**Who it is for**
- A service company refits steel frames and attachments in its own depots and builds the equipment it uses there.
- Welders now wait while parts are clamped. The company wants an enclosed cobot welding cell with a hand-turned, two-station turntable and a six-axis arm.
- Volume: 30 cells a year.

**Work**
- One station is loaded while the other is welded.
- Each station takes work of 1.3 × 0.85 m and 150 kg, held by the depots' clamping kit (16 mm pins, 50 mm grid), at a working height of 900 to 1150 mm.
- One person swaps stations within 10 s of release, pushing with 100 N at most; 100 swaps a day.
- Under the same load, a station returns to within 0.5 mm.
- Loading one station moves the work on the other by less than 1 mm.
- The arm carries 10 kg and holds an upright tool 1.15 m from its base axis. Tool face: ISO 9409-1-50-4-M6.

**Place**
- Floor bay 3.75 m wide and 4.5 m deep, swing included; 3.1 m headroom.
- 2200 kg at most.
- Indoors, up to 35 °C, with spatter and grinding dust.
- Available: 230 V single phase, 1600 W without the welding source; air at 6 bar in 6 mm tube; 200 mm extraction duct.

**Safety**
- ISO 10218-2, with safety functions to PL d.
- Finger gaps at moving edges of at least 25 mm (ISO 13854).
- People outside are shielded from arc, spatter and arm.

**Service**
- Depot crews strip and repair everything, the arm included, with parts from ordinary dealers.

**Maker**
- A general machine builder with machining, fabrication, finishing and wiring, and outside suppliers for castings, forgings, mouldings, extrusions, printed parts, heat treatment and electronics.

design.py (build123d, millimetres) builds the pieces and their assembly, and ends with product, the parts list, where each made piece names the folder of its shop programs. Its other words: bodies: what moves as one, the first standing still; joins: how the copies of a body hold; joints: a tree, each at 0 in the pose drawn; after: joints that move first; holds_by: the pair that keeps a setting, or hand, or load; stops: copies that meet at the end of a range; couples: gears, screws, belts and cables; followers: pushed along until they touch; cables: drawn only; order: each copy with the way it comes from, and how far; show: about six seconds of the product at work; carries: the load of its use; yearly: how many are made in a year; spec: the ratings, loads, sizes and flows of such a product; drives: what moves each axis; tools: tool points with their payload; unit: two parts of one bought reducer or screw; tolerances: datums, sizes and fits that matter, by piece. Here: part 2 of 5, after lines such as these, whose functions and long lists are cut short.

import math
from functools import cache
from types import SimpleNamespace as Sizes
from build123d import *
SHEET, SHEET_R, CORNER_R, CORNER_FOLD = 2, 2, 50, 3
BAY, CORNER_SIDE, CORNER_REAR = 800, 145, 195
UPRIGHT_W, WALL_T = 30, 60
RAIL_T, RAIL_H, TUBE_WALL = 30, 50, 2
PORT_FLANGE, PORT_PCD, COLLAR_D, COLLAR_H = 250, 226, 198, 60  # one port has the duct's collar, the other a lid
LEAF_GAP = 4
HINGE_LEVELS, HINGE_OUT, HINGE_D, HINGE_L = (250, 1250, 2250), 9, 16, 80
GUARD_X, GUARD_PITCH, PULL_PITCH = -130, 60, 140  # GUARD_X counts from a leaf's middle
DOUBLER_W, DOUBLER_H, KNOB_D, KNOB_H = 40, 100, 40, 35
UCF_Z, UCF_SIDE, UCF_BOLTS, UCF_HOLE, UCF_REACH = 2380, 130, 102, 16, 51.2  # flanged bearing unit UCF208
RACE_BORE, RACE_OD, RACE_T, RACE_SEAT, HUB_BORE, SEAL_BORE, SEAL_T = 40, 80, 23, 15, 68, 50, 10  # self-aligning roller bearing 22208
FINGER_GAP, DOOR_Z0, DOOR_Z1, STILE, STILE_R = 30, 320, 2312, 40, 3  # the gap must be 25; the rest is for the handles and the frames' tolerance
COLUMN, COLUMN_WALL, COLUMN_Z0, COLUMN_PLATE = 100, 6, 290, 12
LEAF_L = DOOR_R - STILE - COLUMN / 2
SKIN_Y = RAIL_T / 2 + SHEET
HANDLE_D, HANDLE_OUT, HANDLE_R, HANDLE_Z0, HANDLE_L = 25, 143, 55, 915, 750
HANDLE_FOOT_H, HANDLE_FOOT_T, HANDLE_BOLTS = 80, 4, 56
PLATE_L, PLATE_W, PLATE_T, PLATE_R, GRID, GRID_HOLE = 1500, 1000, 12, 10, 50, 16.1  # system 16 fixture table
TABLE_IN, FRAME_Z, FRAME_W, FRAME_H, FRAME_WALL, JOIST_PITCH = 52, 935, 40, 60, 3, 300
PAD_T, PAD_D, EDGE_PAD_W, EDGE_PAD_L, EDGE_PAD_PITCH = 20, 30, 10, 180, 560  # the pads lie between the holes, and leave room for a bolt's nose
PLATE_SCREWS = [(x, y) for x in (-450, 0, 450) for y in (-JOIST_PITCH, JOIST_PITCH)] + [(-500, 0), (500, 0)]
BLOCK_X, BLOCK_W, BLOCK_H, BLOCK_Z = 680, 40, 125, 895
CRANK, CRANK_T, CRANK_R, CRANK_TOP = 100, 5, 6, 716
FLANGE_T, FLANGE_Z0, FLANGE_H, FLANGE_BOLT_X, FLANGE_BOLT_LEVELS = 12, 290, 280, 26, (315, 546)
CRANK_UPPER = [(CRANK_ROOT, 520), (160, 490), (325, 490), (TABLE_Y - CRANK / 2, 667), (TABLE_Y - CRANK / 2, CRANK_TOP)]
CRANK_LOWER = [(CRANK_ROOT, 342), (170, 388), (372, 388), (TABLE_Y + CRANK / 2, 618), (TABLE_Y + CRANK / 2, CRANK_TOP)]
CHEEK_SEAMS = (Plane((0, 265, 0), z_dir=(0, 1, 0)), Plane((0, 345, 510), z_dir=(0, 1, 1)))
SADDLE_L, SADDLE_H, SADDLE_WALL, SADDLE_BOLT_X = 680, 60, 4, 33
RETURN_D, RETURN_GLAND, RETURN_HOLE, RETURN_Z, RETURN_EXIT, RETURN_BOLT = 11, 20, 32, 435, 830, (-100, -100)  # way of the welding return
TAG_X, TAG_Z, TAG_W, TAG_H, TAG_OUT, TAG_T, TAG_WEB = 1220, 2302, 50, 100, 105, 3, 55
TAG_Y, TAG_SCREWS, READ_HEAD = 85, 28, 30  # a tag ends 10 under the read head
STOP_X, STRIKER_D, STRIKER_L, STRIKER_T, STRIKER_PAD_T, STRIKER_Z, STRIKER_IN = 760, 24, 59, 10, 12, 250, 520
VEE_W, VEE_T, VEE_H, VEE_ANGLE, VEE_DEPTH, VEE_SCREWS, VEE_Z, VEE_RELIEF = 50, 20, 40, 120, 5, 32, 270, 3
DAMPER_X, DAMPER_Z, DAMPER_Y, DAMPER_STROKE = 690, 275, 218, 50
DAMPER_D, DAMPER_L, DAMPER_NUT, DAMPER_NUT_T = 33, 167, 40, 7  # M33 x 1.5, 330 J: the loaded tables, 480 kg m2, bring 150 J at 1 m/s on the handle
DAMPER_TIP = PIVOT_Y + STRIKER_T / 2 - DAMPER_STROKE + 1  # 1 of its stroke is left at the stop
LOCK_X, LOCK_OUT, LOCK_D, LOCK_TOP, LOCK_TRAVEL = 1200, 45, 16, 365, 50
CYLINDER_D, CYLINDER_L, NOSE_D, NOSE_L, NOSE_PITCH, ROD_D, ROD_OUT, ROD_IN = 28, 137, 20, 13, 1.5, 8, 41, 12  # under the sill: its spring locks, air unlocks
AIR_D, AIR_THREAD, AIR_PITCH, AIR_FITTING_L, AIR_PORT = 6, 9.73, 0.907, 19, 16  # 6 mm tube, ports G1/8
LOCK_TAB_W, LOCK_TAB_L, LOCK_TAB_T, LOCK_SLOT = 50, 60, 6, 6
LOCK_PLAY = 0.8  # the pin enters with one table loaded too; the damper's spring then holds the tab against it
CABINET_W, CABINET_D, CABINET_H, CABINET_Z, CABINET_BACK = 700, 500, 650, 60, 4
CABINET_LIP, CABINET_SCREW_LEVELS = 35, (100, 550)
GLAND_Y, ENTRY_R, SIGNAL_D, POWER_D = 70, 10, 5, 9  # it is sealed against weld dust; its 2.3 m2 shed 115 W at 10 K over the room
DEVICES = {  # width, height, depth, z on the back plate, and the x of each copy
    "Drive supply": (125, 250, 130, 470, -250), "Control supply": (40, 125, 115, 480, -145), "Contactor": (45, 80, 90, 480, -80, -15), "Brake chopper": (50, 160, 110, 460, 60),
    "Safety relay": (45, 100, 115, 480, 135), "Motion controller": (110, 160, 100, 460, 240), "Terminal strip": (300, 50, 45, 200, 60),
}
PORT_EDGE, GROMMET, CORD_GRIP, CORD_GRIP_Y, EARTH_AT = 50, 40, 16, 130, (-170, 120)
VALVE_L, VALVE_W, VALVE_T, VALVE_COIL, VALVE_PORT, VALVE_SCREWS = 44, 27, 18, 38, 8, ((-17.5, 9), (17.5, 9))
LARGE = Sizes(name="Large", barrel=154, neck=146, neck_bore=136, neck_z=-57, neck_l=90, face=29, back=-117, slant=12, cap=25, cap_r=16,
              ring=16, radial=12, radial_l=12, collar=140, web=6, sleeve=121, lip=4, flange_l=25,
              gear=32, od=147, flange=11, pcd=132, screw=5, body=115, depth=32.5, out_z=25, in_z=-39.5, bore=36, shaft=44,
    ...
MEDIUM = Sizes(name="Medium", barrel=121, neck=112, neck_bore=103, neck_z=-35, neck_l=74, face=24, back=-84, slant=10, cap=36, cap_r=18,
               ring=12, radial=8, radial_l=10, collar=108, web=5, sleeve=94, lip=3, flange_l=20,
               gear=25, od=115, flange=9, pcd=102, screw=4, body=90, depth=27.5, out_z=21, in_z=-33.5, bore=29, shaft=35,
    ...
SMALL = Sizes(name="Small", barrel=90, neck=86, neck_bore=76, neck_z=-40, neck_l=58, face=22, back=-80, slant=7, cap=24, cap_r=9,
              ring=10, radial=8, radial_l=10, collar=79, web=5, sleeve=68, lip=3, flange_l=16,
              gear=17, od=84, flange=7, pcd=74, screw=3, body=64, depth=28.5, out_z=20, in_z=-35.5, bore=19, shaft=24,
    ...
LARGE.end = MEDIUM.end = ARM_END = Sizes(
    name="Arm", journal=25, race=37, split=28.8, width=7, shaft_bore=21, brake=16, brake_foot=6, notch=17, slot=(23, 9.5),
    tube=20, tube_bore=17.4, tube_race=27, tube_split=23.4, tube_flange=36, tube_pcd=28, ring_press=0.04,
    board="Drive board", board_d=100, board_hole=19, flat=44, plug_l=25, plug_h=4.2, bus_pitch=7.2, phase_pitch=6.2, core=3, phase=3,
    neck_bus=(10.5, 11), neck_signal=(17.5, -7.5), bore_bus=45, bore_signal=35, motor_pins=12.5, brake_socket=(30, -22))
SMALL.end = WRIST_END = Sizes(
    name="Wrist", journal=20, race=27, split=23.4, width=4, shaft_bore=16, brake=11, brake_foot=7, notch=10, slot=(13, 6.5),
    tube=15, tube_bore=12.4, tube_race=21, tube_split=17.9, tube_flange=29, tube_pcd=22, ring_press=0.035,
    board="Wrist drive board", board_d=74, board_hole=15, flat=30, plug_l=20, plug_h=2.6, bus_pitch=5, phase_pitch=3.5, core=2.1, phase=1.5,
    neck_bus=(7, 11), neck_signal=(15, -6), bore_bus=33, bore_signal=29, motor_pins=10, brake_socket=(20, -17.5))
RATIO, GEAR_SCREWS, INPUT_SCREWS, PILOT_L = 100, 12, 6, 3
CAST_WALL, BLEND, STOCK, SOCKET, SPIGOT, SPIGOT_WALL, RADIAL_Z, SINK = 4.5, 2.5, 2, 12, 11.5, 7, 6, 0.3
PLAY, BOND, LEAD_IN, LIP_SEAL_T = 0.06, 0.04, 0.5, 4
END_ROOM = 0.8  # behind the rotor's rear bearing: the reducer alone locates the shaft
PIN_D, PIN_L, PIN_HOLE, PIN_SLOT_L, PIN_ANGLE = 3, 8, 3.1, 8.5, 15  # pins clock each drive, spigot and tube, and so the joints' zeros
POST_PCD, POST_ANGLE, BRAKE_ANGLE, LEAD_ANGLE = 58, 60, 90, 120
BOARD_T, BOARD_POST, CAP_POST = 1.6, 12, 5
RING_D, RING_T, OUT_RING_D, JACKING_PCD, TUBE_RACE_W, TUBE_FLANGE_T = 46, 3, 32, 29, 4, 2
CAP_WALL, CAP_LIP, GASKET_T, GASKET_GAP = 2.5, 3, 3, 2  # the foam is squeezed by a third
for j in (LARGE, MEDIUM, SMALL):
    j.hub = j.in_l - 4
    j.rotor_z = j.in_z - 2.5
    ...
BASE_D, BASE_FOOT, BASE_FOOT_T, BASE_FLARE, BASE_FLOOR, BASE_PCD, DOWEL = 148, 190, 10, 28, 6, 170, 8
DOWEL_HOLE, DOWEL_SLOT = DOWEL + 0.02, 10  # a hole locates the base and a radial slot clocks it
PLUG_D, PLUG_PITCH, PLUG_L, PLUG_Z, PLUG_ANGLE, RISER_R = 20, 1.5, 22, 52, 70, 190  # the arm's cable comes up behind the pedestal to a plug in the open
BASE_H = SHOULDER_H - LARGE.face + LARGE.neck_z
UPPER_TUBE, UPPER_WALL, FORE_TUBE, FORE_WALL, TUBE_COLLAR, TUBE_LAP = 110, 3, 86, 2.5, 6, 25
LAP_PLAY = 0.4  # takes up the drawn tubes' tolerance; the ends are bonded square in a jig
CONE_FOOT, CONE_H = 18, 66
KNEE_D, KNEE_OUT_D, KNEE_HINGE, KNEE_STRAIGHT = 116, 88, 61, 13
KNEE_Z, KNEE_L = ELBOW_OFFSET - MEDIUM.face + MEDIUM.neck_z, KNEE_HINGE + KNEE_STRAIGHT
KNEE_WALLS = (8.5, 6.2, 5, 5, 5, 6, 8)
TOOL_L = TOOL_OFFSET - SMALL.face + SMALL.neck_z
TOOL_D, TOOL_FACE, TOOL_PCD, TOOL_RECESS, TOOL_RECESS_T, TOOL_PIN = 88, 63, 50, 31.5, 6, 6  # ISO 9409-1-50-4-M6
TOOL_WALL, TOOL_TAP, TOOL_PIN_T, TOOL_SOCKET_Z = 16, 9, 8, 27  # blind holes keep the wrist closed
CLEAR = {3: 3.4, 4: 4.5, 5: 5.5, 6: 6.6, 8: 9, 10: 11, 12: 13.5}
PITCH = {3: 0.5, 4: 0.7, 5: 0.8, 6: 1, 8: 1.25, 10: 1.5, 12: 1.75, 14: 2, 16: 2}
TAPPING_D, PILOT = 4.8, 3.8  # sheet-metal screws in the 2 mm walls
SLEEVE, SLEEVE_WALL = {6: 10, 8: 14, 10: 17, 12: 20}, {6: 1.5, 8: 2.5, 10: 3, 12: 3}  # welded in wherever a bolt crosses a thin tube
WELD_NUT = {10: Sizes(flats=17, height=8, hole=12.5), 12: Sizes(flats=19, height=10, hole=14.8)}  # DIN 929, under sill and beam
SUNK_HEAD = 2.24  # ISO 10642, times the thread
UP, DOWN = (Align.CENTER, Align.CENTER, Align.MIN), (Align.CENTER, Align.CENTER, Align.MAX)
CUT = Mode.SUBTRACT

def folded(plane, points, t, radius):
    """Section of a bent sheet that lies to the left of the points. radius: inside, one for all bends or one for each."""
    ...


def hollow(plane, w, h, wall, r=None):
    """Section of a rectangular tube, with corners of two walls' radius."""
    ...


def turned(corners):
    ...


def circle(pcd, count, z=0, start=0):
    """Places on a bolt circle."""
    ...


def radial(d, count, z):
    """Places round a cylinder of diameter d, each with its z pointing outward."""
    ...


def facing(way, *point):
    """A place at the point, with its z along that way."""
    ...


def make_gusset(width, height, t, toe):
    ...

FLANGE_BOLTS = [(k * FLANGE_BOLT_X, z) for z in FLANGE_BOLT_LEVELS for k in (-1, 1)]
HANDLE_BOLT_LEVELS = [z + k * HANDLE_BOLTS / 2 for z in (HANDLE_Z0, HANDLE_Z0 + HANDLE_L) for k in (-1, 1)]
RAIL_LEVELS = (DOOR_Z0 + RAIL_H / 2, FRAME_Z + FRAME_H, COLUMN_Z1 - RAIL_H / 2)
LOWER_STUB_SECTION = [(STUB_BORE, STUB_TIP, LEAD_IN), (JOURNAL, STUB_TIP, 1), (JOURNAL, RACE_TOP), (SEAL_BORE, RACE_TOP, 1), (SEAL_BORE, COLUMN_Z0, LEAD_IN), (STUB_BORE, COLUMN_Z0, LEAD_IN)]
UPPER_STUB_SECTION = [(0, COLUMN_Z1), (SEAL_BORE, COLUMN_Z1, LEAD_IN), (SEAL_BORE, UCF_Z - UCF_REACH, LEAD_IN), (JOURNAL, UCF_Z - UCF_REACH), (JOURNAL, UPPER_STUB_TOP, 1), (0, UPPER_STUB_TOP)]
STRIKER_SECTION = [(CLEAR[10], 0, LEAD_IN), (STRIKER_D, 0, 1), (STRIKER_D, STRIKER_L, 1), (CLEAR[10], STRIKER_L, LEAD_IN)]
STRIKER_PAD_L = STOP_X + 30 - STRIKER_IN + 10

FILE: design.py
@cache
def make_column_plate():
    with BuildPart() as plate:
        with BuildSketch():
            RectangleRounded(COLUMN, COLUMN, 2 * COLUMN_WALL)
            Circle(SEAL_BORE / 2 + 0.1, mode=CUT)
        extrude(amount=COLUMN_PLATE)
    return plate.part


@cache
def make_lower_stub():
    with BuildPart() as stub:
        revolve(turned(LOWER_STUB_SECTION), Axis.Z)
    return stub.part


@cache
def make_upper_stub():
    with BuildPart() as stub:
        revolve(turned(UPPER_STUB_SECTION), Axis.Z)
    return stub.part


@cache
def make_partition_stile(handles):
    with BuildPart() as stile:
        extrude(hollow(Plane.XY.offset(DOOR_Z0), STILE, STILE, TUBE_WALL, STILE_R), DOOR_Z1 - DOOR_Z0)
        if handles:
            with Locations(*[facing("+Y", 0, STILE / 2, z) for z in HANDLE_BOLT_LEVELS]):
                Hole(SLEEVE[6] / 2, STILE)
    return stile.part


@cache
def make_partition_rail():
    with BuildPart() as rail:
        extrude(hollow(Plane.YZ, RAIL_T, RAIL_H, TUBE_WALL), LEAF_L / 2, both=True)
        with Locations(facing("-Z", 0, 0, -RAIL_H / 2)):
            Hole(4 / 2, TUBE_WALL)  # vent
    return rail.part


@cache
def make_partition_strut():
    """Behind the table blocks, from the lowest rail to the next: it leads the damper's force up to the tables."""
    with BuildPart() as strut:
        extrude(hollow(Plane.XY.offset(RAIL_LEVELS[0] + RAIL_H / 2), RAIL_H, RAIL_T, TUBE_WALL), RAIL_LEVELS[1] - RAIL_LEVELS[0] - RAIL_H)
        with Locations(facing("+X", RAIL_H / 2, 0, RAIL_LEVELS[0] + 2 * RAIL_H)):
            Hole(4 / 2, TUBE_WALL)  # vent
    return strut.part


@cache
def make_partition_skin():
    with BuildPart() as skin:
        Box(LEAF_L, DOOR_Z1 - DOOR_Z0, SHEET, align=UP)
    return skin.part


@cache
def make_lock_tab():
    with BuildPart() as tab:
        with BuildSketch() as flat:
            Rectangle(LOCK_TAB_W, LOCK_TAB_L, align=(Align.CENTER, Align.MIN))
            fillet(flat.vertices().group_by(Axis.Y)[-1], 15)
            with Locations((0, LOCK_OUT - SKIN_Y)):
                SlotCenterToCenter(LOCK_SLOT, LOCK_D + LOCK_PLAY, mode=CUT)  # close round the swing, free along the radius
        extrude(amount=LOCK_TAB_T)
    return tab.part


@cache
def make_tag_bracket():
    with BuildPart() as bracket:
        extrude(folded(Plane.YZ, [(TAG_OUT, 0), (0, 0), (0, -TAG_H)], TAG_T, TAG_T), TAG_W / 2, both=True)
        with Locations((0, TAG_Y, 0)), GridLocations(TAG_SCREWS, 0, 2, 1):
            Hole(CLEAR[4] / 2, TAG_T)
        with Locations(facing("+Y", 0, TAG_T, 10 - TAG_H)):
            Hole(8 / 2, TAG_T)  # for a plug weld
    return bracket.part


def make_tag_gusset():
    return make_gusset(TAG_WEB, TAG_H - 20, TAG_T, 6)


@cache
def make_table_block():
    with BuildPart() as block:
        Box(BLOCK_W, TABLE_IN - SKIN_Y, BLOCK_H, align=(Align.CENTER, Align.MIN, Align.MIN))
        with Locations(facing("+Y", 0, TABLE_IN - SKIN_Y, FRAME_Z + FRAME_H / 2 - BLOCK_Z)):
            Hole(10 / 2)
    return block.part


@cache
def make_striker_pad():
    with BuildPart() as pad:
        with BuildSketch():
            with Locations((STRIKER_PAD_L / 2 - 30, 0)):
                RectangleRounded(STRIKER_PAD_L, RAIL_T, 3)
            Circle(10 / 2, mode=CUT)
        extrude(amount=-STRIKER_PAD_T)
    return pad.part


@cache
def make_striker_plate():
    with BuildPart() as plate:
        with BuildSketch() as flat:
            Rectangle(STOP_X - VEE_W / 2 - STRIKER_IN, DOOR_Z0 - STRIKER_PAD_T - STRIKER_Z, align=Align.MIN)
            fillet(flat.vertices().group_by(Axis.Y)[0], 8)
        extrude(amount=STRIKER_T / 2, both=True)
    return plate.part


@cache
def make_striker_sleeve():
    with BuildPart() as sleeve:
        revolve(turned(STRIKER_SECTION), Axis.Z)
    return sleeve.part


HANDLE_LEG, HANDLE_WALL = HANDLE_OUT - STILE / 2 - HANDLE_FOOT_T, 2


@cache
def make_handle():
    with BuildPart() as handle:
        with BuildLine(Plane.YZ) as path:
            FilletPolyline((0, 0), (HANDLE_LEG, 0), (HANDLE_LEG, HANDLE_L), (0, HANDLE_L), radius=HANDLE_R)
        with BuildSketch(Plane.XZ):
            Circle(HANDLE_D / 2)
            Circle(HANDLE_D / 2 - HANDLE_WALL, mode=CUT)
        sweep(path=path.line)
    return handle.part


@cache
def make_handle_foot():
    with BuildPart() as foot:
        with BuildSketch():
            RectangleRounded(STILE - 4, HANDLE_FOOT_H, 6)
            Circle(CLEAR[6] / 2, mode=CUT)  # vents the tube
            with GridLocations(0, HANDLE_BOLTS, 1, 2):
                Circle(CLEAR[6] / 2, mode=CUT)
        extrude(amount=HANDLE_FOOT_T)
    return foot.part


# ================================================================ cranked supports and tables
@cache
def make_support_flange():
    with BuildPart() as flange:
        with BuildSketch():
            with Locations((0, FLANGE_Z0 + FLANGE_H / 2)):
                RectangleRounded(CRANK, FLANGE_H, 5)
            with Locations(*FLANGE_BOLTS):
                Circle(CLEAR[12] / 2, mode=CUT)
            with Locations((0, RETURN_Z)):
                Circle(RETURN_HOLE / 2, mode=CUT)
        extrude(amount=FLANGE_T)
    return flange.part


@cache
def make_support_cheek(length):
    """One of the three lengths between the seams, counted from the column."""
    with BuildPart() as cheek:
        with BuildSketch(Plane.YZ):
            Polygon(*CRANK_LOWER, *CRANK_UPPER[::-1], align=None)
        extrude(amount=CRANK_T / 2, both=True)
        for k, seam in enumerate(CHEEK_SEAMS):
            if k in (length - 1, length):
                split(bisect_by=seam, keep=Keep.TOP if k < length else Keep.BOTTOM)
    return cheek.part


def strip_line(upper):
    """A strip's outer face, begun so far along that its square end just meets the flange."""
    line = CRANK_UPPER if upper else CRANK_LOWER
    way = (Vector(*line[1]) - Vector(*line[0])).normalized()
    start = Vector(*line[0]) + way * (CRANK_T * abs(way.Y / way.X))
    line = [(start.X, start.Y), *line[1:]]
    return line[::-1] if upper else line


@cache
def make_support_strip(upper):
    with BuildPart() as strip:
        extrude(folded(Plane.YZ, strip_line(upper), CRANK_T, CRANK_R), CRANK / 2 - CRANK_T, both=True)
    return strip.part


@cache
def make_support_post():
    with BuildPart() as post:
        extrude(hollow(Plane.XY, CRANK, CRANK, CRANK_T), FRAME_Z - SADDLE_H - CRANK_TOP)
        with Locations(facing("-Y", 0, -CRANK / 2, RETURN_EXIT - CRANK_TOP)):
            Hole(RETURN_GLAND / 2, CRANK_T)  # cable gland M20 x 1.5
    return post.part


@cache
def make_saddle():
    with BuildPart() as saddle:
        extrude(hollow(Plane.XZ, CRANK, SADDLE_H, SADDLE_WALL), SADDLE_L / 2, both=True)
        with GridLocations(2 * SADDLE_BOLT_X, 2 * JOIST_PITCH, 2, 2):
            Hole(SLEEVE[10] / 2)
    return saddle.part


@cache
def make_frame_side():
    with BuildPart() as tube:
        extrude(hollow(Plane.YZ, FRAME_W, FRAME_H, FRAME_WALL), PLATE_L / 2 - FRAME_W, both=True)
        with Locations(facing("+Y", 0, FRAME_W / 2, 0)), GridLocations(2 * BLOCK_X, 0, 2, 1):
            Hole(SLEEVE[10] / 2, FRAME_W)
    return tube.part


@cache
def make_frame_end():
    with BuildPart() as tube:
        extrude(hollow(Plane.XZ, FRAME_W, FRAME_H, FRAME_WALL), PLATE_W / 2 - FRAME_WALL, both=True)  # its corners keep the finger gap to the jambs
    return tube.part


@cache
def make_frame_joist():
    with BuildPart() as tube:
        extrude(hollow(Plane.YZ, FRAME_W, FRAME_H, FRAME_WALL), PLATE_L / 2 - FRAME_W, both=True)
        with GridLocations(2 * SADDLE_BOLT_X, 0, 2, 1):
            Hole(SLEEVE[10] / 2)
    return tube.part


@cache
def make_screw_pad():
    with BuildPart() as pad:
        Cylinder(PAD_D / 2, PAD_T, align=UP)
        Hole(8 / 2)
    return pad.part


@cache
def make_edge_pad():
    with BuildPart() as pad:
        Box(EDGE_PAD_W, EDGE_PAD_L, PAD_T, align=UP)
    return pad.part


@cache
def make_fixture_plate():
    with BuildPart() as plate:
        with BuildSketch():
            RectangleRounded(PLATE_L, PLATE_W, PLATE_R)
        extrude(amount=-PLATE_T)
        with Locations(*PLATE_SCREWS):
            CounterSinkHole(CLEAR[8] / 2, 8 * SUNK_HEAD / 2 + SINK, PLATE_T, 90)
        with GridLocations(GRID, GRID, PLATE_L // GRID, PLATE_W // GRID):
            Hole(GRID_HOLE / 2, PLATE_T)
        with Locations(RETURN_BOLT):
            Hole(10 / 2, PLATE_T)  # the welding return is bolted on from below
    return plate.part


# ================================================================ controller compartment: y out from the wall
CABINET_IN = CABINET_D - CABINET_BACK - 2 * SHEET - GASKET_GAP
DEVICE_SPOTS = [(name, x, size[3]) for name, size in DEVICES.items() for x in size[4:]]


def device_screws(name):
    width, height = DEVICES[name][:2]
    return [(0, k * (height / 2 + 8)) for k in (-1, 1)]


@cache
def make_cabinet_back():
    with BuildPart() as back:
        with BuildSketch():
            with Locations((0, CABINET_H / 2)):
                RectangleRounded(BAY, CABINET_H, 3)
            with Locations(*[(k * (BAY - UPRIGHT_W) / 2, z) for k in (-1, 1) for z in CABINET_SCREW_LEVELS]):
                Circle(CLEAR[5] / 2, mode=CUT)
            with Locations(*[(x + dx, z + dz) for name, x, z in DEVICE_SPOTS for dx, dz in device_screws(name)], EARTH_AT):
                Circle(4 / 2, mode=CUT)
        extrude(amount=-CABINET_BACK)
    return back.part


@cache
def make_cabinet_side():
    with BuildPart() as side:
        with BuildSketch(Plane.YZ):
            Rectangle(CABINET_IN, CABINET_H - 2 * SHEET, align=(Align.MIN, Align.CENTER))
            with Locations((GLAND_Y, 0)):
                Circle(GROMMET / 2, mode=CUT)
            with Locations((CORD_GRIP_Y, 0)):
                Circle(CORD_GRIP / 2 + 0.1, mode=CUT)
        extrude(amount=-SHEET)
    return side.part


@cache
def make_cabinet_lid():
    with BuildPart() as lid:
        Box(CABINET_W, CABINET_IN, SHEET, align=(Align.CENTER, Align.MIN, Align.MIN))
    return lid.part


COVER_SCREWS = [(k * (CABINET_W - CABINET_LIP) / 2, z) for k in (-1, 1) for z in CABINET_SCREW_LEVELS] + [(0, CABINET_LIP / 2), (0, CABINET_H - CABINET_LIP / 2)]


@cache
def make_cabinet_rim(hole, t):
    """The frame round the opening, and the gasket on it."""
    with BuildPart() as rim:
        with BuildSketch():
            with Locations((0, CABINET_H / 2)):
                Rectangle(CABINET_W, CABINET_H)
                RectangleRounded(CABINET_W - 2 * CABINET_LIP, CABINET_H - 2 * CABINET_LIP, 10, mode=CUT)
            with Locations(*COVER_SCREWS):
                Circle(hole / 2, mode=CUT)
        extrude(amount=-t)
    return rim.part


@cache
def make_cabinet_cover():
    with BuildPart() as cover:
        with BuildSketch():
            with Locations((0, CABINET_H / 2)):
                RectangleRounded(CABINET_W, CABINET_H, 3)
            with Locations(*COVER_SCREWS):
                Circle(CLEAR[5] / 2, mode=CUT)
            with Locations(EARTH_AT):
                Circle(CLEAR[4] / 2, mode=CUT)
        extrude(amount=-SHEET)
    return cover.part


# ================================================================ arm
RADIAL_SINK = 4 * SUNK_HEAD / 2 + SINK + 1  # radius of a neck's countersinks, 1 above its skin


def neck_of(j):
    """The neck's face, z outward."""
    return facing("+X", j.neck_l, 0, j.neck_z)


def back_of(j, further=0):
    """The housing's slanted rear face, or a plane further back; its z points into the housing."""
    return Plane(Pos(0, 0, j.back - further) * Rot(0, j.slant, 0))


JOINT_SIZES = {j.name: j for j in (LARGE, MEDIUM, SMALL)}


@cache
def housing_body(size, past=0):
    """The barrel and its neck, blended; past: how far they run on beyond their finished faces."""
    j = JOINT_SIZES[size]
    with BuildPart() as body:
        with Locations((0, 0, j.face - 1 + 2 * BLEND + past)):
            Cylinder(j.barrel / 2, j.barrel + 60 + 2 * past, align=DOWN, rotation=(0, 0, 180))
        with Locations(neck_of(j) * Pos(0, 0, past)):
            Cylinder(j.neck / 2, j.neck_l + past, align=DOWN)
        fillet(body.edges().filter_by(GeomType.BSPLINE), BLEND)
    return body.part


@cache
def housing_room(size):
    """What the core leaves: the barrel behind the bolt ring, and the neck as far as the barrel's wall."""
    j = JOINT_SIZES[size]
    ring_back = -j.lip - j.ring
    with BuildPart() as room:
        with Locations(neck_of(j) * Pos(0, 0, 40)):
            Cylinder(j.neck_bore / 2 - STOCK, j.neck_l + 40, align=DOWN)
        with Locations((0, 0, ring_back)):
            Cylinder(j.barrel / 2, j.barrel, align=UP, rotation=(0, 0, 180), mode=CUT)
        fillet(room.edges().filter_by(GeomType.BSPLINE), STOCK)
        with BuildPart() as barrel:
            with Locations((0, 0, ring_back)):
                Cylinder(j.barrel / 2 - CAST_WALL, j.barrel + 20, align=DOWN, rotation=(0, 0, 180))
            fillet(barrel.edges().group_by(Axis.Z)[-1], BLEND)
    return room.part


@cache
def pin_slot(size):
    """Takes a spigot's clocking pin, from the mouth at z = 0."""
    with BuildPart() as slot:
        with BuildSketch(), Locations((JOINT_SIZES[size].neck_bore / 2 - 1, 0)):
            SlotCenterToCenter(4, PIN_HOLE)
        extrude(amount=-PIN_SLOT_L)
    return slot.part


@cache
def neck_socket(size):
    """The bore that takes a spigot, from the mouth at z = 0."""
    bore = JOINT_SIZES[size].neck_bore
    with BuildPart() as socket:
        revolve(turned([(0, -SOCKET), (bore, -SOCKET), (bore, -LEAD_IN), (bore + 2 * LEAD_IN, 0), (0, 0)]), Axis.Z)
        add(pin_slot(size))
    return socket.part


def spigot_pin(j, z):
    """The place of a spigot's clocking pin, on its skin, z outward."""
    return facing("+X", j.neck_bore / 2, 0, z)


@cache
def make_housing(size):
    j = JOINT_SIZES[size]
    front, seat, pocket = j.face - 1, j.sleeve + PLAY, j.od + 1
    with BuildPart() as housing:
        add(housing_body(size))
        split(bisect_by=Plane.XY.offset(front), keep=Keep.BOTTOM)
        split(bisect_by=back_of(j))
        add(housing_room(size), mode=CUT)
        revolve(turned([(0, -j.lip - j.ring - 1), (seat, -j.lip - j.ring - 1), (seat, -j.lip - LEAD_IN), (seat + 2 * LEAD_IN, -j.lip), (pocket, -j.lip),
                        (pocket, front - LEAD_IN), (pocket + 2 * LEAD_IN, front), (0, front)]), Axis.Z, mode=CUT)
        with Locations(*circle(j.pcd, GEAR_SCREWS, -j.lip)):
            Cylinder(j.screw / 2, j.ring + BLEND, align=DOWN, mode=CUT)
        with Locations(*circle(j.pcd, 1, -j.lip, PIN_ANGLE)):
            Cylinder(PIN_D / 2, j.ring + BLEND, align=DOWN, mode=CUT)
        with Locations(neck_of(j)):
            add(neck_socket(size), mode=CUT)
        with Locations(*[neck_of(j) * at for at in radial(j.neck + 2, j.radial, -RADIAL_Z)]):
            CounterSinkHole(CLEAR[4] / 2, RADIAL_SINK, (j.neck - j.neck_bore) / 2 + 2, 90)
    return housing.part


def sleeve_section(j):
    stator_back, seat = j.stack_z - j.stack, j.wall_z - j.end.width - END_ROOM
    tail = min(j.sleeve, j.stator + 6)
    waist = [(j.sleeve, -j.depth - 4), (tail, -j.depth - 4 - (j.sleeve - tail) / 2)] if tail < j.sleeve else []
    return [(j.body + 0.02, 0, LEAD_IN), (j.body + 0.02, -j.depth - 1), (j.stator + BOND, -j.depth - 1, LEAD_IN), (j.stator + BOND, stator_back), (j.stator - 2 * j.rim + 2, stator_back),
            (j.stator - 2 * j.rim + 2, j.wall_z), (j.end.race + BOND, j.wall_z, LEAD_IN), (j.end.race + BOND, seat), (j.end.race - 3, seat), (j.end.race - 3, j.brake_z),
            (tail, j.brake_z, 1), *waist[::-1], (j.sleeve, -j.lip), (j.od, -j.lip), (j.od, 0)]


@cache
def make_motor_sleeve(size):
    j = JOINT_SIZES[size]
    with BuildPart() as sleeve:
        revolve(turned(sleeve_section(j)), Axis.Z)
        with Locations(*circle(j.pcd, GEAR_SCREWS)):
            Cylinder(CLEAR[j.screw] / 2, j.lip, align=DOWN, mode=CUT)
        with Locations(*circle(j.brake_pcd, 3, j.wall_z, BRAKE_ANGLE)):
            Cylinder(3 / 2, j.wall_z - j.brake_z, align=DOWN, mode=CUT)
        with Locations(*circle(j.pcd, 1, 0, PIN_ANGLE)):
            Cylinder(PIN_HOLE / 2, j.lip, align=DOWN, mode=CUT)
        with BuildSketch(Plane.XY.offset(j.wall_z)), Locations(*circle(2 * j.slot_r, 1, 0, LEAD_ANGLE)):
            SlotOverall(*j.end.slot, rotation=90)
        extrude(amount=j.brake_z - j.wall_z, mode=CUT)
    return sleeve.part


def rotor_shaft_section(j):
    end, front, hub_back, race_back = j.end, j.in_z + PILOT_L, j.in_z - j.hub, j.in_z - TUBE_RACE_W
    seat, journal, ring_z = j.rotor_bore - BOND, end.journal + 0.01, j.post_z - 1
    return [(end.shaft_bore, race_back - 0.5), (end.tube_race - 2, race_back - 0.5), (end.tube_race - 2, race_back), (end.tube_race + BOND, race_back), (end.tube_race + BOND, j.in_z, 0.3),
            (j.in_d + 0.02, j.in_z), (j.in_d + 0.02, front, LEAD_IN), (j.rotor_bore + 4, front), (j.rotor_bore + 4, j.rotor_z), (seat, j.rotor_z),
            (seat, hub_back, LEAD_IN), (end.journal + 2.5, hub_back), (end.journal + 2.5, j.wall_z), (journal, j.wall_z), (journal, j.brake_z + 1), (end.tail, j.brake_z),
            (end.tail, ring_z), (end.ring_bore + end.ring_press, ring_z), (end.ring_bore + end.ring_press, ring_z - RING_T, 0.3), (end.shaft_bore, ring_z - RING_T)]


@cache
def make_rotor_shaft(size):
    j = JOINT_SIZES[size]
    with BuildPart() as shaft:
        revolve(turned(rotor_shaft_section(j)), Axis.Z)
        with Locations(*circle(j.in_pcd, INPUT_SCREWS, j.in_z)):
            Cylinder(CLEAR[j.in_screw] / 2, j.hub, align=DOWN, mode=CUT)
        with Locations((0, 0, j.brake_z - 1)), GridLocations(0, j.end.flats + 2, 1, 2):  # two flats drive the brake's disc
            Box(j.end.tail, 2, j.end.brake, align=DOWN, mode=CUT)
    return shaft.part


def output_flange_section(j):
    skirt, rim, spigot = j.face - 8, j.out_z - PILOT_L, j.neck_bore - PLAY
    return [(j.end.tube + BOND, j.out_z, 0.3), (j.out_d + 0.02, j.out_z), (j.out_d + 0.02, rim, LEAD_IN), (j.body + 2, rim),
            (j.body + 2, skirt), (j.collar, skirt, 1), (j.collar, j.face), (spigot, j.face), (spigot, j.face + SPIGOT, LEAD_IN), (j.neck_bore - 2 * SPIGOT_WALL, j.face + SPIGOT),
            (j.neck_bore - 2 * SPIGOT_WALL, j.web_z), (j.end.tube + BOND, j.web_z, LEAD_IN)]


@cache
def make_output_flange(size):
    j = JOINT_SIZES[size]
    with BuildPart() as flange:
        revolve(turned(output_flange_section(j)), Axis.Z)
        with Locations(*circle(j.out_pcd, GEAR_SCREWS, j.out_z)):
            Cylinder(CLEAR[j.screw] / 2, j.web, align=UP, mode=CUT)
        with Locations(*circle(j.end.tube_pcd, 3, j.out_z)):
            Cylinder(3 / 2, j.web, align=UP, mode=CUT)
        with Locations(*radial(j.neck_bore, j.radial, j.face + RADIAL_Z)):
            Cylinder(4 / 2, SPIGOT_WALL + 1, align=DOWN, mode=CUT)
        with Locations(spigot_pin(j, j.face + RADIAL_Z)):
            Cylinder(PIN_D / 2, SPIGOT_WALL + 1, align=DOWN, mode=CUT)
    return flange.part


def cable_tube_section(j):
    """From the seat of the output's encoder ring, past its bearing in the rotor, to the flange that is screwed to the output's web."""
    end, shoulder, race_back, top = j.end, j.tube_z + RING_T, j.in_z - TUBE_RACE_W - 1, j.web_z + TUBE_FLANGE_T
    return [(end.tube_bore, j.tube_z), (end.tube - 1 + end.ring_press, j.tube_z, 0.3), (end.tube - 1 + end.ring_press, shoulder), (end.tube - 0.2, shoulder), (end.tube - 0.2, race_back - 1),
            (end.tube + 0.01, race_back), (end.tube + 0.01, j.web_z), (end.tube_flange, j.web_z), (end.tube_flange, top, 0.3), (end.tube_bore, top, 1)]


@cache
def make_cable_tube(size):
    j = JOINT_SIZES[size]
    with BuildPart() as tube:
        revolve(turned(cable_tube_section(j)), Axis.Z)
        with Locations(*circle(j.end.tube_pcd, 3, j.web_z)):
            Cylinder(CLEAR[3] / 2, TUBE_FLANGE_T, align=UP, mode=CUT)
    return tube.part


@cache
def cap_body(size, inset, front):
    """A slanted slice of the barrel with a rounded back, from the plane that lies front behind the housing's face."""
    j = JOINT_SIZES[size]
    with BuildPart() as body:
        with Locations((0, 0, j.back)):
            Cylinder(j.barrel / 2 - inset, j.barrel)
        split(bisect_by=back_of(j, j.cap - inset))
        fillet(body.edges().filter_by(GeomType.ELLIPSE), j.cap_r - inset)
        split(bisect_by=back_of(j, front), keep=Keep.BOTTOM)
    return body.part


@cache
def make_cap(size):
    j = JOINT_SIZES[size]
    seat, lip = j.board_z - BOARD_T - CAP_POST, j.barrel / 2 - CAST_WALL - 0.8
    with BuildPart() as cap:
        add(cap_body(size, 0, GASKET_GAP))
        add(cap_body(size, CAP_WALL, GASKET_GAP + 2), mode=CUT)
        with BuildPart():  # the lip that centres it
            with Locations((0, 0, j.back)):
                Cylinder(lip, j.barrel)
            split(bisect_by=back_of(j, GASKET_GAP + 1))
            split(bisect_by=back_of(j, -CAP_LIP), keep=Keep.BOTTOM)
        with BuildPart(mode=CUT):
            with Locations((0, 0, j.back)):
                Cylinder(lip - 1.5, j.barrel)
            split(bisect_by=back_of(j, GASKET_GAP + 3))
        with BuildPart():  # screw posts
            with Locations(*circle(POST_PCD, 3, seat, POST_ANGLE)):
                Cylinder(9 / 2, j.cap + 20, align=DOWN)
            split(bisect_by=back_of(j, j.cap - 1))
        with Locations(*circle(POST_PCD, 3, seat, POST_ANGLE)):
            Cylinder(CLEAR[3] / 2, 2, align=DOWN, mode=CUT)
        with Locations(*circle(POST_PCD, 3, seat - 2, POST_ANGLE)):
            Cylinder(6 / 2, j.cap + 20, align=DOWN, mode=CUT)
    return cap.part


@cache
def make_cap_gasket(size):
    j = JOINT_SIZES[size]
    stretch, outer, inner = 1 / math.cos(math.radians(j.slant)), j.barrel / 2 - 0.3, j.barrel / 2 - CAST_WALL
    with BuildPart() as gasket:
        with BuildSketch():
            Ellipse(outer * stretch, outer)
            Ellipse(inner * stretch, inner, mode=CUT)
        extrude(amount=-GASKET_T)
    return gasket.part


@cache
def make_drive_board(size):
    end = JOINT_SIZES[size].end
    with BuildPart() as board:
        with BuildSketch():
            Circle(end.board_d / 2)
            with Locations(*circle(2 * end.flat, 1), *circle(2 * end.flat, 1, start=-LEAD_ANGLE)):
                Rectangle(end.board_d, end.board_d, align=(Align.MIN, Align.CENTER), mode=CUT)  # the harness and the motor's leads pass here
            Circle(end.board_hole / 2, mode=CUT)
            with Locations(*circle(POST_PCD, 3, start=POST_ANGLE)):
                Circle(3.2 / 2, mode=CUT)
        extrude(amount=BOARD_T)
    return board.part


BASE_SECTION = [(0, 0), (BASE_FOOT, 0, LEAD_IN), (BASE_FOOT, BASE_FOOT_T), (BASE_D + 14, BASE_FOOT_T + 7), (BASE_D, BASE_FLARE), (BASE_D, BASE_H, LEAD_IN), (LARGE.neck_bore, BASE_H, LEAD_IN),
                (LARGE.neck_bore, BASE_FLOOR), (0, BASE_FLOOR)]
BASE_SEAT, BASE_POCKET, BASE_WALL = 9, 14, (BASE_D - LARGE.neck_bore) / 2
BASE_SOCKET = Rot(0, 0, PLUG_ANGLE) * facing("+X", BASE_D / 2, 0, PLUG_Z)


@cache
def make_arm_base():
    with BuildPart() as base:
        revolve(turned(BASE_SECTION), Axis.Z)
        with Locations(*circle(BASE_PCD, 4, BASE_FLARE, 45)):
            CounterBoreHole(CLEAR[8] / 2, BASE_POCKET / 2, BASE_FLARE - BASE_SEAT, BASE_FLARE)
        with Locations((-BASE_PCD / 2, 0, BASE_FLARE)):
            Hole(DOWEL_HOLE / 2, BASE_FLARE)
        with BuildSketch(), Locations((BASE_PCD / 2, 0)):
            SlotOverall(DOWEL_SLOT, DOWEL_HOLE)
        extrude(amount=BASE_FLARE, mode=CUT)
        with Locations(*radial(BASE_D + 2, LARGE.radial, BASE_H - RADIAL_Z)):
            CounterSinkHole(CLEAR[4] / 2, RADIAL_SINK, BASE_WALL + 2, 90)
        with Locations((0, 0, BASE_H)):
            add(pin_slot("Large"), mode=CUT)
        with Locations(BASE_SOCKET):
            Hole(PLUG_D / 2, BASE_WALL + 2)
    return base.part


def spigot_section(j):
    """The end that enters a neck: from its bore round to the shoulder at z = 0."""
    return [(j.neck_bore - 2 * SPIGOT_WALL, -SPIGOT), (j.neck_bore - PLAY, -SPIGOT, LEAD_IN), (j.neck_bore - PLAY, 0)]


UPPER_LAP = UPPER_TUBE - 2 * UPPER_WALL - LAP_PLAY
CONE_SECTION = [*spigot_section(LARGE), (LARGE.neck, 0), (LARGE.neck, CONE_FOOT, 2), (LARGE.neck - 14, CONE_FOOT + 5), (UPPER_TUBE + 8, CONE_H - 26), (UPPER_TUBE + 1, CONE_H), (UPPER_LAP, CONE_H),
                (UPPER_LAP, CONE_H + TUBE_LAP, 1), (UPPER_LAP - 8, CONE_H + TUBE_LAP), (UPPER_LAP - 8, CONE_H - 10), (LARGE.neck_bore - 2 * SPIGOT_WALL, CONE_FOOT - 2)]


@cache
def make_shoulder_cone():
    with BuildPart() as cone:
        revolve(turned(CONE_SECTION), Axis.Z)
        with Locations(*radial(LARGE.neck_bore, LARGE.radial, -RADIAL_Z)):
            Cylinder(4 / 2, SPIGOT_WALL + 1, align=DOWN, mode=CUT)
        with Locations(spigot_pin(LARGE, -RADIAL_Z), *radial(UPPER_LAP, 2, CONE_H + TUBE_LAP / 2)):
            Cylinder(PIN_D / 2, SPIGOT_WALL + 1, align=DOWN, mode=CUT)
    return cone.part


LAPS = {"Medium": (UPPER_TUBE, UPPER_LAP), "Small": (FORE_TUBE, FORE_TUBE - 2 * FORE_WALL - LAP_PLAY)}


def tube_end_section(j):
    (tube, lap), top = LAPS[j.name], TUBE_COLLAR + TUBE_LAP
    return [*spigot_section(j), (tube, 0), (tube, TUBE_COLLAR), (lap, TUBE_COLLAR), (lap, top, 1), (lap - 7, top), (lap - 7, TUBE_COLLAR + 2), (j.neck_bore - 2 * SPIGOT_WALL, 0)]


@cache
def make_tube_end(size):
    j = JOINT_SIZES[size]
    with BuildPart() as end:
        revolve(turned(tube_end_section(j)), Axis.Z)
        with Locations(*radial(j.neck_bore, j.radial, -RADIAL_Z)):
            Cylinder(4 / 2, SPIGOT_WALL + 1, align=DOWN, mode=CUT)
        with Locations(spigot_pin(j, -RADIAL_Z), *radial(LAPS[size][1], 2, TUBE_COLLAR + TUBE_LAP / 2)):
            Cylinder(PIN_D / 2, SPIGOT_WALL + 1, align=DOWN, mode=CUT)
    return end.part


def lap_pins(d, length):
    """Two pins through each lap, all in one plane, keep the axes at the tube's ends parallel."""
    return [at for z in (TUBE_LAP / 2, length - TUBE_LAP / 2) for at in radial(d, 2, z)]


@cache
def make_arm_tube(d, wall, length):
    with BuildPart() as tube:
        with BuildSketch():
            Circle(d / 2)
            Circle(d / 2 - wall, mode=CUT)
        extrude(amount=length)
        with Locations(*lap_pins(d, length)):
            Hole(PIN_HOLE / 2, wall + 1)
    return tube.part


KNEE_INLET, KNEE_OUTLET = facing("-Z", 0, 0, 0), facing("+X", KNEE_L, 0, KNEE_Z)


@cache
def elbow_body(inside, past=0):
    """Circles fanned about the bend's inner corner, with a straight at each end that runs on by past."""
    steps = len(KNEE_WALLS) - 1
    with BuildPart() as body:
        for k, wall in enumerate(KNEE_WALLS):
            ease = (1 - math.cos(math.pi * k / steps)) / 2
            out = KNEE_HINGE + (KNEE_Z - KNEE_STRAIGHT - KNEE_HINGE) * ease
            with BuildSketch(Plane(Pos(KNEE_HINGE, 0, KNEE_STRAIGHT) * Rot(0, 90 * k / steps, 0) * Pos(-out, 0, 0))):
                Circle((KNEE_D + (KNEE_OUT_D - KNEE_D) * ease) / 2 - wall * inside)
        loft()
        for end in body.faces().filter_by(GeomType.PLANE):
            extrude(end, KNEE_STRAIGHT + past)
    return body.part


@cache
def make_elbow():
    with BuildPart() as elbow:
        add(elbow_body(False))
        add(elbow_body(True, 1), mode=CUT)
        for mouth, d, j in ((KNEE_INLET, KNEE_D, MEDIUM), (KNEE_OUTLET, KNEE_OUT_D, SMALL)):
            with Locations(mouth):
                add(neck_socket(j.name), mode=CUT)
            with Locations(*[mouth * at for at in radial(d + 2, j.radial, -RADIAL_Z)]):
                CounterSinkHole(CLEAR[4] / 2, RADIAL_SINK, (d - j.neck_bore) / 2 + 2, 90)
    return elbow.part

TOOL_SECTION = [(0, TOOL_L - TOOL_WALL), (SMALL.neck_bore - 4, TOOL_L - TOOL_WALL), (SMALL.neck_bore, TOOL_L - TOOL_WALL - 2), (SMALL.neck_bore, 0, LEAD_IN), (TOOL_D, 0, LEAD_IN), (TOOL_D, TOOL_L - 14), (TOOL_D - 6, TOOL_L - 7.5),
                (TOOL_D - 14, TOOL_L - 5), (TOOL_FACE, TOOL_L - 5), (TOOL_FACE, TOOL_L, LEAD_IN), (TOOL_RECESS, TOOL_L, LEAD_IN), (TOOL_RECESS, TOOL_L - TOOL_RECESS_T), (0, TOOL_L - TOOL_RECESS_T)]
TOOL_SOCKET = facing("+X", TOOL_D / 2, 0, TOOL_SOCKET_Z)


@cache
def make_tool_flange():
    with BuildPart() as flange:
        revolve(turned(TOOL_SECTION), Axis.Z)
        with Locations(*circle(TOOL_PCD, 4, TOOL_L, 45)):
            Hole(6 / 2, TOOL_TAP)
            Hole(5 / 2, TOOL_TAP + 2)
        with Locations(*circle(TOOL_PCD, 1, TOOL_L)):
            Hole(TOOL_PIN / 2, TOOL_PIN_T)
        with Locations(*circle(TOOL_PCD, 1, TOOL_L - TOOL_PIN_T)):
            Cone(0, TOOL_PIN / 2, 0.3 * TOOL_PIN, align=DOWN, mode=CUT)  # the drill's point
        with Locations(*radial(TOOL_D + 2, SMALL.radial, RADIAL_Z)):
            CounterSinkHole(CLEAR[4] / 2, RADIAL_SINK, (TOOL_D - SMALL.neck_bore) / 2 + 2, 90)
        with Locations(TOOL_SOCKET):
            Hole(8 / 2, (TOOL_D - SMALL.neck_bore) / 2 + 1)
        with Locations(facing("-Z", 0, 0, 0)):
            add(pin_slot("Small"), mode=CUT)
    return flange.part


# ================================================================ bought parts
HEAD = {3: (5.5, 2.5), 4: (7, 3), 5: (8.5, 4), 6: (10, 5), 8: (13, 6), 10: (16, 8)}  # socket head and key
HEXAGON = {3: (5.5, 2, 2.4), 4: (7, 2.8, 3.2), 6: (10, 4, 5.2), 8: (13, 5.3, 6.8), 10: (16, 6.4, 8.4), 12: (18, 7.5, 10.8), 14: (21, 8.8, 12.8), 16: (24, 10, 8)}  # flats, head, nut


@cache
def make_screw(standard, d, length):
    tip = [(0, -length), (d, -length, 0.1 * d)]
    with BuildPart() as screw:
        if standard == "ISO4017":
            revolve(turned([*tip, (d, 0), (0, 0)]), Axis.Z)
            with BuildSketch():
                RegularPolygon(HEXAGON[d][0] / 2, 6, major_radius=False)
            extrude(amount=HEXAGON[d][1])
        else:
            head, top = {"ISO4762": ([(d, 0), (HEAD[d][0], 0), (HEAD[d][0], d, 0.1 * d)], d),
                         "ISO7380": ([(d, 0), (1.9 * d, 0), (1.9 * d, 0.1 * d), (1.5 * d, 0.38 * d), (0.9 * d, 0.55 * d)], 0.55 * d),
                         "ISO10642": ([(d, (1 - SUNK_HEAD) * d / 2), (SUNK_HEAD * d, 0)], 0)}[standard]
            revolve(turned([*tip, *head, (0, top)]), Axis.Z)
            with BuildSketch(Plane.XY.offset(top)):
                RegularPolygon((HEAD[d][1] if standard == "ISO4762" else 0.62 * d) / 2, 6, major_radius=False)
            extrude(amount=-0.4 * d, mode=CUT)
    return screw.part


@cache
def make_tapping_screw(length):
    d, head, top = TAPPING_D, 9.1, 4
    with BuildPart() as screw:
        revolve(turned([(0, -length), (1, -length), (d, 0.8 * d - length), (d, 0), (head, 0), (head, top, 1.5), (0, top)]), Axis.Z)
        with BuildSketch(Plane.XY.offset(top)):
            Rectangle(d, 1)
            Rectangle(1, d)
        extrude(amount=-top / 2, mode=CUT)
    return screw.part


@cache
def make_nut(d):
    with BuildPart() as nut:
        with BuildSketch():
            RegularPolygon(HEXAGON[d][0] / 2, 6, major_radius=False)
            Circle(d / 2, mode=CUT)
        extrude(amount=HEXAGON[d][2])
    return nut.part


@cache
def make_lock_nut(d):
    flats, _, height = HEXAGON[d]
    with BuildPart() as nut:
        add(make_nut(d))
        with Locations((0, 0, height)):
            Cone(0.47 * flats, 0.4 * flats, 0.3 * d, align=UP)  # holds the nylon ring
        Hole(d / 2)
    return nut.part


WELD_PILOT = 1.2


@cache
def make_weld_nut(d):
    size = WELD_NUT[d]
    with BuildPart() as nut:
        with BuildSketch():
            RegularPolygon(size.flats / 2, 6, major_radius=False)
        extrude(amount=size.height)
        Cylinder(size.hole / 2, WELD_PILOT, align=DOWN)
        Hole(d / 2)
    return nut.part


@cache
def make_ring(bore, d, width):
    """A dowel, a bearing ring or a plain sleeve, standing on z = 0."""
    with BuildPart() as ring:
        revolve(turned([(bore, 0), (d, 0, 0.2), (d, width, 0.2), (bore, width)]), Axis.Z)
    return ring.part


@cache
def make_lip_seal(bore, d, width):
    lip = bore + 0.4 * (d - bore)
    with BuildPart() as seal:
        revolve(turned([(bore - 0.3, 0.3 * width), (lip, 0), (d, 0), (d, width), (bore + 0.6, width), (bore + 0.6, 0.6 * width)]), Axis.Z)
    return seal.part


STUD_L, STUD_RELIEF, STANDOFF_AF, STANDOFF_TAP = 6, 0.75, 5.5, {CAP_POST: 3.5, BOARD_POST: 6}


@cache
def make_standoff(length):
    with BuildPart() as standoff:
        Cylinder(0.59 * STANDOFF_AF, length, align=UP)
        chamfer(standoff.edges().filter_by(GeomType.CIRCLE), 0.08 * STANDOFF_AF)
        with BuildSketch():
            RegularPolygon(STANDOFF_AF / 2, 6, major_radius=False, rotation=30)
        extrude(amount=length, mode=Mode.INTERSECT)
        with Locations((0, 0, length)):
            Cylinder(3 / 2, STANDOFF_TAP[length], align=DOWN, mode=CUT)
        Cylinder(3 / 2 - 0.65 * PITCH[3], STUD_RELIEF, align=DOWN)
        with Locations((0, 0, -STUD_RELIEF)):
            Cylinder(3 / 2, STUD_L - STUD_RELIEF, align=DOWN)
        chamfer(standoff.edges().group_by(Axis.Z)[0], 0.6 * PITCH[3])
    return standoff.part


RACE_TRACK = 73


@cache
def make_roller_outer_ring():
    with BuildPart() as ring:
        Cylinder(RACE_OD / 2, RACE_T, align=UP)
        chamfer(ring.edges().filter_by(GeomType.CIRCLE), 1)
        with Locations((0, 0, RACE_T / 2)):
            Sphere(RACE_TRACK / 2 + 0.05, mode=CUT)
    return ring.part


@cache
def make_roller_inner_ring():
    """With its two rows of rollers."""
    with BuildPart() as ring:
        with Locations((0, 0, RACE_T / 2)):
            Sphere(RACE_TRACK / 2)
            Cylinder(RACE_OD, RACE_T - 3, mode=Mode.INTERSECT)
        Cylinder(SEAL_BORE / 2, RACE_T, align=UP)
        Hole(RACE_BORE / 2)
    return ring.part


UCF_HUB_D, UCF_FLANGE, UCF_H, UCF_MIDDLE, UCF_SEAT, UCF_OUTER_W = 100, 16, 36, 21, 80, 21
UCF_RING, UCF_RING_L, UCF_GRUB = 51.8, 49.2, 8


@cache
def make_flange_bearing_housing():
    with BuildPart() as housing:
        with BuildSketch():
            RectangleRounded(UCF_SIDE, UCF_SIDE, (UCF_SIDE - UCF_BOLTS) / 2)
        extrude(amount=UCF_FLANGE)
        fillet(housing.edges().group_by(Axis.Z)[-1], 1.5)
        with Locations((0, 0, UCF_FLANGE)):
            Cone(UCF_HUB_D / 2 - 0.5, 0.46 * UCF_HUB_D, UCF_H - UCF_FLANGE, align=UP)
        with Locations(Pos(0, 0, (UCF_FLANGE + UCF_H) / 2 + 1) * Rot(0, 0, -90) * Rot(0, 90, 0)):  # grease nipple
            Cylinder(3.5, UCF_HUB_D / 2 + 4, align=UP)
            Cylinder(2.2, UCF_HUB_D / 2 + 8, align=UP)
        with Locations((0, 0, UCF_MIDDLE)):
            Sphere(UCF_SEAT / 2 + 0.05, mode=CUT)
        Box(UCF_SEAT + 0.1, UCF_OUTER_W + 0.6, UCF_MIDDLE, align=UP, mode=CUT)  # the insert goes in here, turned on edge
        Cylinder(0.42 * UCF_SIDE, 0.7 * UCF_FLANGE, mode=CUT)
        with GridLocations(UCF_BOLTS, UCF_BOLTS, 2, 2):
            Hole(UCF_HOLE / 2)
    return housing.part


@cache
def make_flange_bearing_outer_ring():
    with BuildPart() as ring:
        Sphere(UCF_SEAT / 2)
        Cylinder(UCF_SEAT, UCF_OUTER_W, mode=Mode.INTERSECT)
        Cylinder(UCF_RING / 2 + 0.05, UCF_OUTER_W, mode=CUT)
        with Locations((0, 0, -UCF_OUTER_W / 2), (0, 0, UCF_OUTER_W / 2)):  # seals
            Cylinder(0.2 * UCF_RING + 0.3 * UCF_SEAT, 2.4, mode=CUT)
    return ring.part


@cache
def make_flange_bearing_inner_ring():
    with BuildPart() as ring:
        Cylinder(UCF_RING / 2, UCF_RING_L, align=UP)
        chamfer(ring.edges().filter_by(GeomType.CIRCLE), 0.6)
        Hole(RACE_BORE / 2)
        for turn in (-100, 20):  # grub screws
            side = Rot(0, 0, turn) * facing("+X", UCF_RING / 2, 0, UCF_RING_L - UCF_GRUB)
            with Locations(side):
                Cylinder(UCF_GRUB / 2, 1.6, mode=CUT)
            with BuildSketch(Plane(side)):
                RegularPolygon(UCF_GRUB / 4, 6, major_radius=False)
            extrude(amount=-3, mode=CUT)
    return ring.part


@cache
def make_damper_body():
    """z runs from the nose backward."""
    with BuildPart() as body:
        revolve(turned([(10.1, 0), (DAMPER_D, 0, 1), (DAMPER_D, DAMPER_L, 1), (0, DAMPER_L), (0, 15 + DAMPER_STROKE), (24, 15 + DAMPER_STROKE), (24, 5), (10.1, 5)]), Axis.Z)
    return body.part


DAMPER_NOSE = DAMPER_TIP + DAMPER_STROKE + 16


@cache
def make_damper_rod():
    tip = DAMPER_TIP - DAMPER_NOSE
    with BuildPart() as rod:
        revolve(turned([(0, tip), (25, tip, 1.5), (25, tip + 12), (10, tip + 12), (10, 5), (23.9, 5), (23.9, 15), (0, 15)]), Axis.Z)
    return rod.part


@cache
def make_damper_nut():
    with BuildPart() as nut:
        with BuildSketch():
            RegularPolygon(DAMPER_NUT / 2, 6, major_radius=False)
            Circle(DAMPER_D / 2, mode=CUT)
        extrude(amount=DAMPER_NUT_T)
    return nut.part


CYLINDER_HEAD, PISTON_D, PISTON_T, AIR_TAP = 26, 20, 10, 7
CYLINDER_PORT = facing("-X", -CYLINDER_D / 2, 0, -AIR_PORT)


@cache
def make_cylinder_body():
    """z = 0 is the shoulder under its nose."""
    floor, barrel = -CYLINDER_HEAD - PISTON_T - LOCK_TRAVEL, PISTON_D + 2
    with BuildPart() as body:
        revolve(turned([(ROD_D + 0.1, NOSE_L), (NOSE_D, NOSE_L, 1), (NOSE_D, 0), (CYLINDER_D, 0), (CYLINDER_D, -CYLINDER_HEAD), (barrel, -CYLINDER_HEAD - 3), (barrel, CYLINDER_HEAD - CYLINDER_L),
                        (CYLINDER_D, CYLINDER_HEAD - CYLINDER_L - 3), (CYLINDER_D, -CYLINDER_L, 1), (0, -CYLINDER_L), (0, floor), (PISTON_D, floor), (PISTON_D, -CYLINDER_HEAD),
                        (ROD_D + 0.1, -CYLINDER_HEAD)]), Axis.Z)
        with Locations(CYLINDER_PORT):
            Hole(AIR_THREAD / 2, AIR_TAP)
    return body.part


@cache
def make_cylinder_rod():
    tip, piston = ROD_OUT + LOCK_TRAVEL, -CYLINDER_HEAD - PISTON_T
    with BuildPart() as rod:
        revolve(turned([(0, tip), (ROD_D, tip, 0.8), (ROD_D, -CYLINDER_HEAD), (PISTON_D - 0.1, -CYLINDER_HEAD), (PISTON_D - 0.1, piston), (0, piston)]), Axis.Z)
    return rod.part


@cache
def make_air_fitting():
    with BuildPart() as fitting:
        revolve(turned([(0, 1 - AIR_TAP), (AIR_THREAD, 1 - AIR_TAP, 0.5), (AIR_THREAD, 0), (12, 0), (12, AIR_FITTING_L, 0.6), (0, AIR_FITTING_L)]), Axis.Z)
        with BuildSketch():
            RegularPolygon(13 / 2, 6, major_radius=False)
        extrude(amount=5)
        Hole(4.5 / 2)
        with Locations((0, 0, AIR_FITTING_L)):
            Hole(AIR_D / 2 + 0.1, AIR_FITTING_L - 2)
    return fitting.part


VALVE_SUPPLY, VALVE_EXHAUST = (facing("-Y", k * VALVE_PORT, -VALVE_W / 2, VALVE_T / 2) for k in (-1, 1))
VALVE_OUTLET = facing("+Y", 0, VALVE_W / 2, VALVE_T / 2)


@cache
def make_air_valve():
    with BuildPart() as valve:
        Box(VALVE_L, VALVE_W, VALVE_T, align=UP)
        with Locations((VALVE_L / 2, 1 - VALVE_W / 2, 1)):  # the coil with its plug
            Box(VALVE_COIL, 2 * VALVE_W, VALVE_T - 2, align=Align.MIN)
        with Locations(*VALVE_SCREWS):
            Hole(CLEAR[3] / 2)
        with Locations(VALVE_SUPPLY, VALVE_EXHAUST, VALVE_OUTLET):
            Hole(AIR_THREAD / 2, AIR_TAP)
    return valve.part


@cache
def make_control_box(width, height, depth, screws, face):
    """A surface-mounted unit, fixed by two screws through its front. face: station, selector, stop, isolator, light or switch."""
    with BuildPart() as box:
        with BuildSketch():
            RectangleRounded(width, height, 6)
        extrude(amount=depth)
        fillet(box.edges().group_by(Axis.Z)[-1], 3)
        with Locations((0, 0, depth)):
            with GridLocations(0, screws, 1, 2):
                CounterBoreHole(CLEAR[4] / 2, 4, depth - 4, depth)
            two_heads = face in ("station", "selector")
            if face == "light":
                with GridLocations(0, 33, 1, 8):
                    Cylinder(11, 2, align=UP)
            elif face != "switch":
                with Locations((0, 0.1 * height * two_heads, 0)):
                    Cylinder(30 if face == "isolator" else 15, 5, align=UP)
                    if face in ("selector", "isolator"):
                        Box(9, 56 if face == "isolator" else 32, 18, align=UP)
                    else:
                        with Locations((0, 0, 5)):
                            Cone(20, 16, 11, align=UP)
            if two_heads:
                with Locations((0, -0.22 * height, 0)):
                    Cylinder(14, 3, align=UP)
                    Cylinder(11, 6, align=UP)
        if face == "stop":  # the pendant's socket
            with Locations(facing("-X", -width / 2, 0, depth / 2)):
                Cylinder(11, 12, align=UP)
    return box.part


@cache
def make_block(width, height, depth, pitch, hole, seat=None):
    """A small bought unit with two holes across its width, standing on z = 0."""
    with BuildPart() as block:
        with BuildSketch():
            RectangleRounded(width, height, 3)
        extrude(amount=depth)
        with Locations((0, 0, depth)), GridLocations(pitch, 0, 2 if pitch else 1, 1):
            if seat:
                CounterBoreHole(hole / 2, hole * 0.9, depth - seat, depth)
            else:
                Hole(hole / 2)
    return block.part


@cache
def make_guard_lock():
    with BuildPart() as lock:
        with Locations((0, RAIL_H / 2 + LEAF_GAP / 2, 0)):
            Box(100, 2 * RAIL_H - 6, 40, align=UP)
        with Locations((0, 0, 40)), GridLocations(GUARD_PITCH, 0, 2, 1):
            CounterBoreHole(CLEAR[5] / 2, 5, 36, 40)
    return lock.part


@cache
def make_hinge_leaf(fixed):
    """The fixed leaf has two knuckles and the pin, and its flag points along +x; the other turns between them."""
    with BuildPart() as leaf:
        with BuildSketch():
            Circle(HINGE_D / 2)
            with Locations((15 if fixed else -15, HINGE_OUT - 2)):
                Rectangle(26, 4)
        extrude(amount=HINGE_L / 2 if fixed else HINGE_L / 4 - 0.1, both=True)
        if fixed:
            Box(HINGE_D + 6, 2 * HINGE_D, HINGE_L / 2, mode=CUT)
            Cylinder(HINGE_D / 4, HINGE_L / 2)
        else:
            Hole(HINGE_D / 4 + 0.05)
    return leaf.part


@cache
def make_door_pull():
    with BuildPart() as pull:
        with BuildSketch(Plane.YZ):
            Rectangle(PULL_PITCH + 24, 45, align=(Align.CENTER, Align.MIN))
            Rectangle(PULL_PITCH - 24, 32, align=(Align.CENTER, Align.MIN), mode=CUT)
        extrude(amount=10, both=True)
        fillet(pull.edges().filter_by(Axis.X).group_by(Axis.Z)[-1], 8)
        with Locations((0, 0, 45)), GridLocations(0, PULL_PITCH, 1, 2):
            CounterBoreHole(CLEAR[5] / 2, 5, 41, 45)
    return pull.part


@cache
def make_door_knob():
    with BuildPart() as knob:
        revolve(turned([(0, 0), (KNOB_D / 2, 0), (KNOB_D / 2, KNOB_H / 2), (KNOB_D, KNOB_H / 2, 5), (KNOB_D, KNOB_H, 5), (0, KNOB_H)]), Axis.Z)
        with Locations((0, 0, KNOB_H)):
            CounterBoreHole(CLEAR[5] / 2, 5, KNOB_H - 4, KNOB_H)
    return knob.part


@cache
def make_duct_collar():
    with BuildPart() as collar:
        revolve(turned([(COLLAR_D - 3, 0), (PORT_FLANGE, 0), (PORT_FLANGE, SHEET), (COLLAR_D, SHEET), (COLLAR_D, COLLAR_H), (COLLAR_D - 3, COLLAR_H)]), Axis.Z)
        with Locations(*circle(PORT_PCD, 4, SHEET)):
            Hole(CLEAR[5] / 2, SHEET)
    return collar.part


@cache
def make_device(name):
    width, height, depth = DEVICES[name][:3]
    with BuildPart() as device:
        Box(width, height, depth, align=UP)
        chamfer(device.edges().group_by(Axis.Z)[-1], 2)
        Box(20, height + 32, 2, align=UP)
        with Locations(*device_screws(name)):
            Hole(CLEAR[4] / 2)
    return device.part


@cache
def make_grommet(hole, bore, panel):
    """A flange in front, and a lip that is pushed through the panel."""
    flange, lip = 3, 0.03 * hole
    with BuildPart() as grommet:
        Cylinder(0.6 * hole, flange, align=UP)
        fillet(grommet.edges().sort_by(Axis.Z)[-1], 0.4 * flange)
        Cylinder(hole / 2, panel, align=DOWN)
        with Locations((0, 0, -panel)):
            Cone(hole / 2 - lip, hole / 2 + lip, flange, align=DOWN)
        Hole(bore / 2)
    return grommet.part


@cache
def make_entry_plate():
    """A rubber plug that closes round seven cables."""
    with BuildPart() as plate:
        add(make_grommet(GROMMET, SIGNAL_D, SHEET))
        with Locations(*circle(2 * ENTRY_R, 6, start=30)):
            Hole(SIGNAL_D / 2)
    return plate.part


@cache
def make_panel_connector(d, thread, flange, length):
    with BuildPart() as connector:
        revolve(turned([(0, -thread), (d, -thread, 0.5), (d, 0), (flange, 0), (flange, 2.5), (d, 2.5), (d, length, 0.5), (0.7 * d, length), (0.7 * d, 3), (0, 3)]), Axis.Z)
    return connector.part


@cache
def make_cord_grip(d, flats, height, cable_d):
    hexagon, thread = 5.5, 7
    with BuildPart() as gland:
        revolve(turned([(0, -thread), (d, -thread, 0.7), (d, height, 2), (0, height)]), Axis.Z)
        with BuildSketch(Plane.XY, Plane.XY.offset(hexagon + 1)):
            RegularPolygon(flats / 2, 6, major_radius=False)
        extrude(amount=hexagon)
        Hole(cable_d / 2)
    return gland.part


@cache
def make_gland_nut():
    with BuildPart() as nut:
        with BuildSketch():
            RegularPolygon(22 / 2, 6, major_radius=False)
            Circle(CORD_GRIP / 2, mode=CUT)
        extrude(amount=5)
    return nut.part


@cache
def make_cable_lug(d):
    """For a screw of that size; the barrel points along y."""
    with BuildPart() as lug:
        with BuildSketch():
            with Locations((0, 1.2 * d)):
                SlotOverall(4.6 * d, 2 * d, rotation=90)
            Circle(1.05 * d / 2, mode=CUT)
        extrude(amount=0.2 * d)
        with Locations(facing("+Y", 0, 2.2 * d, 0.65 * d)):
            Cylinder(0.65 * d, 2.2 * d, align=UP)
    return lug.part
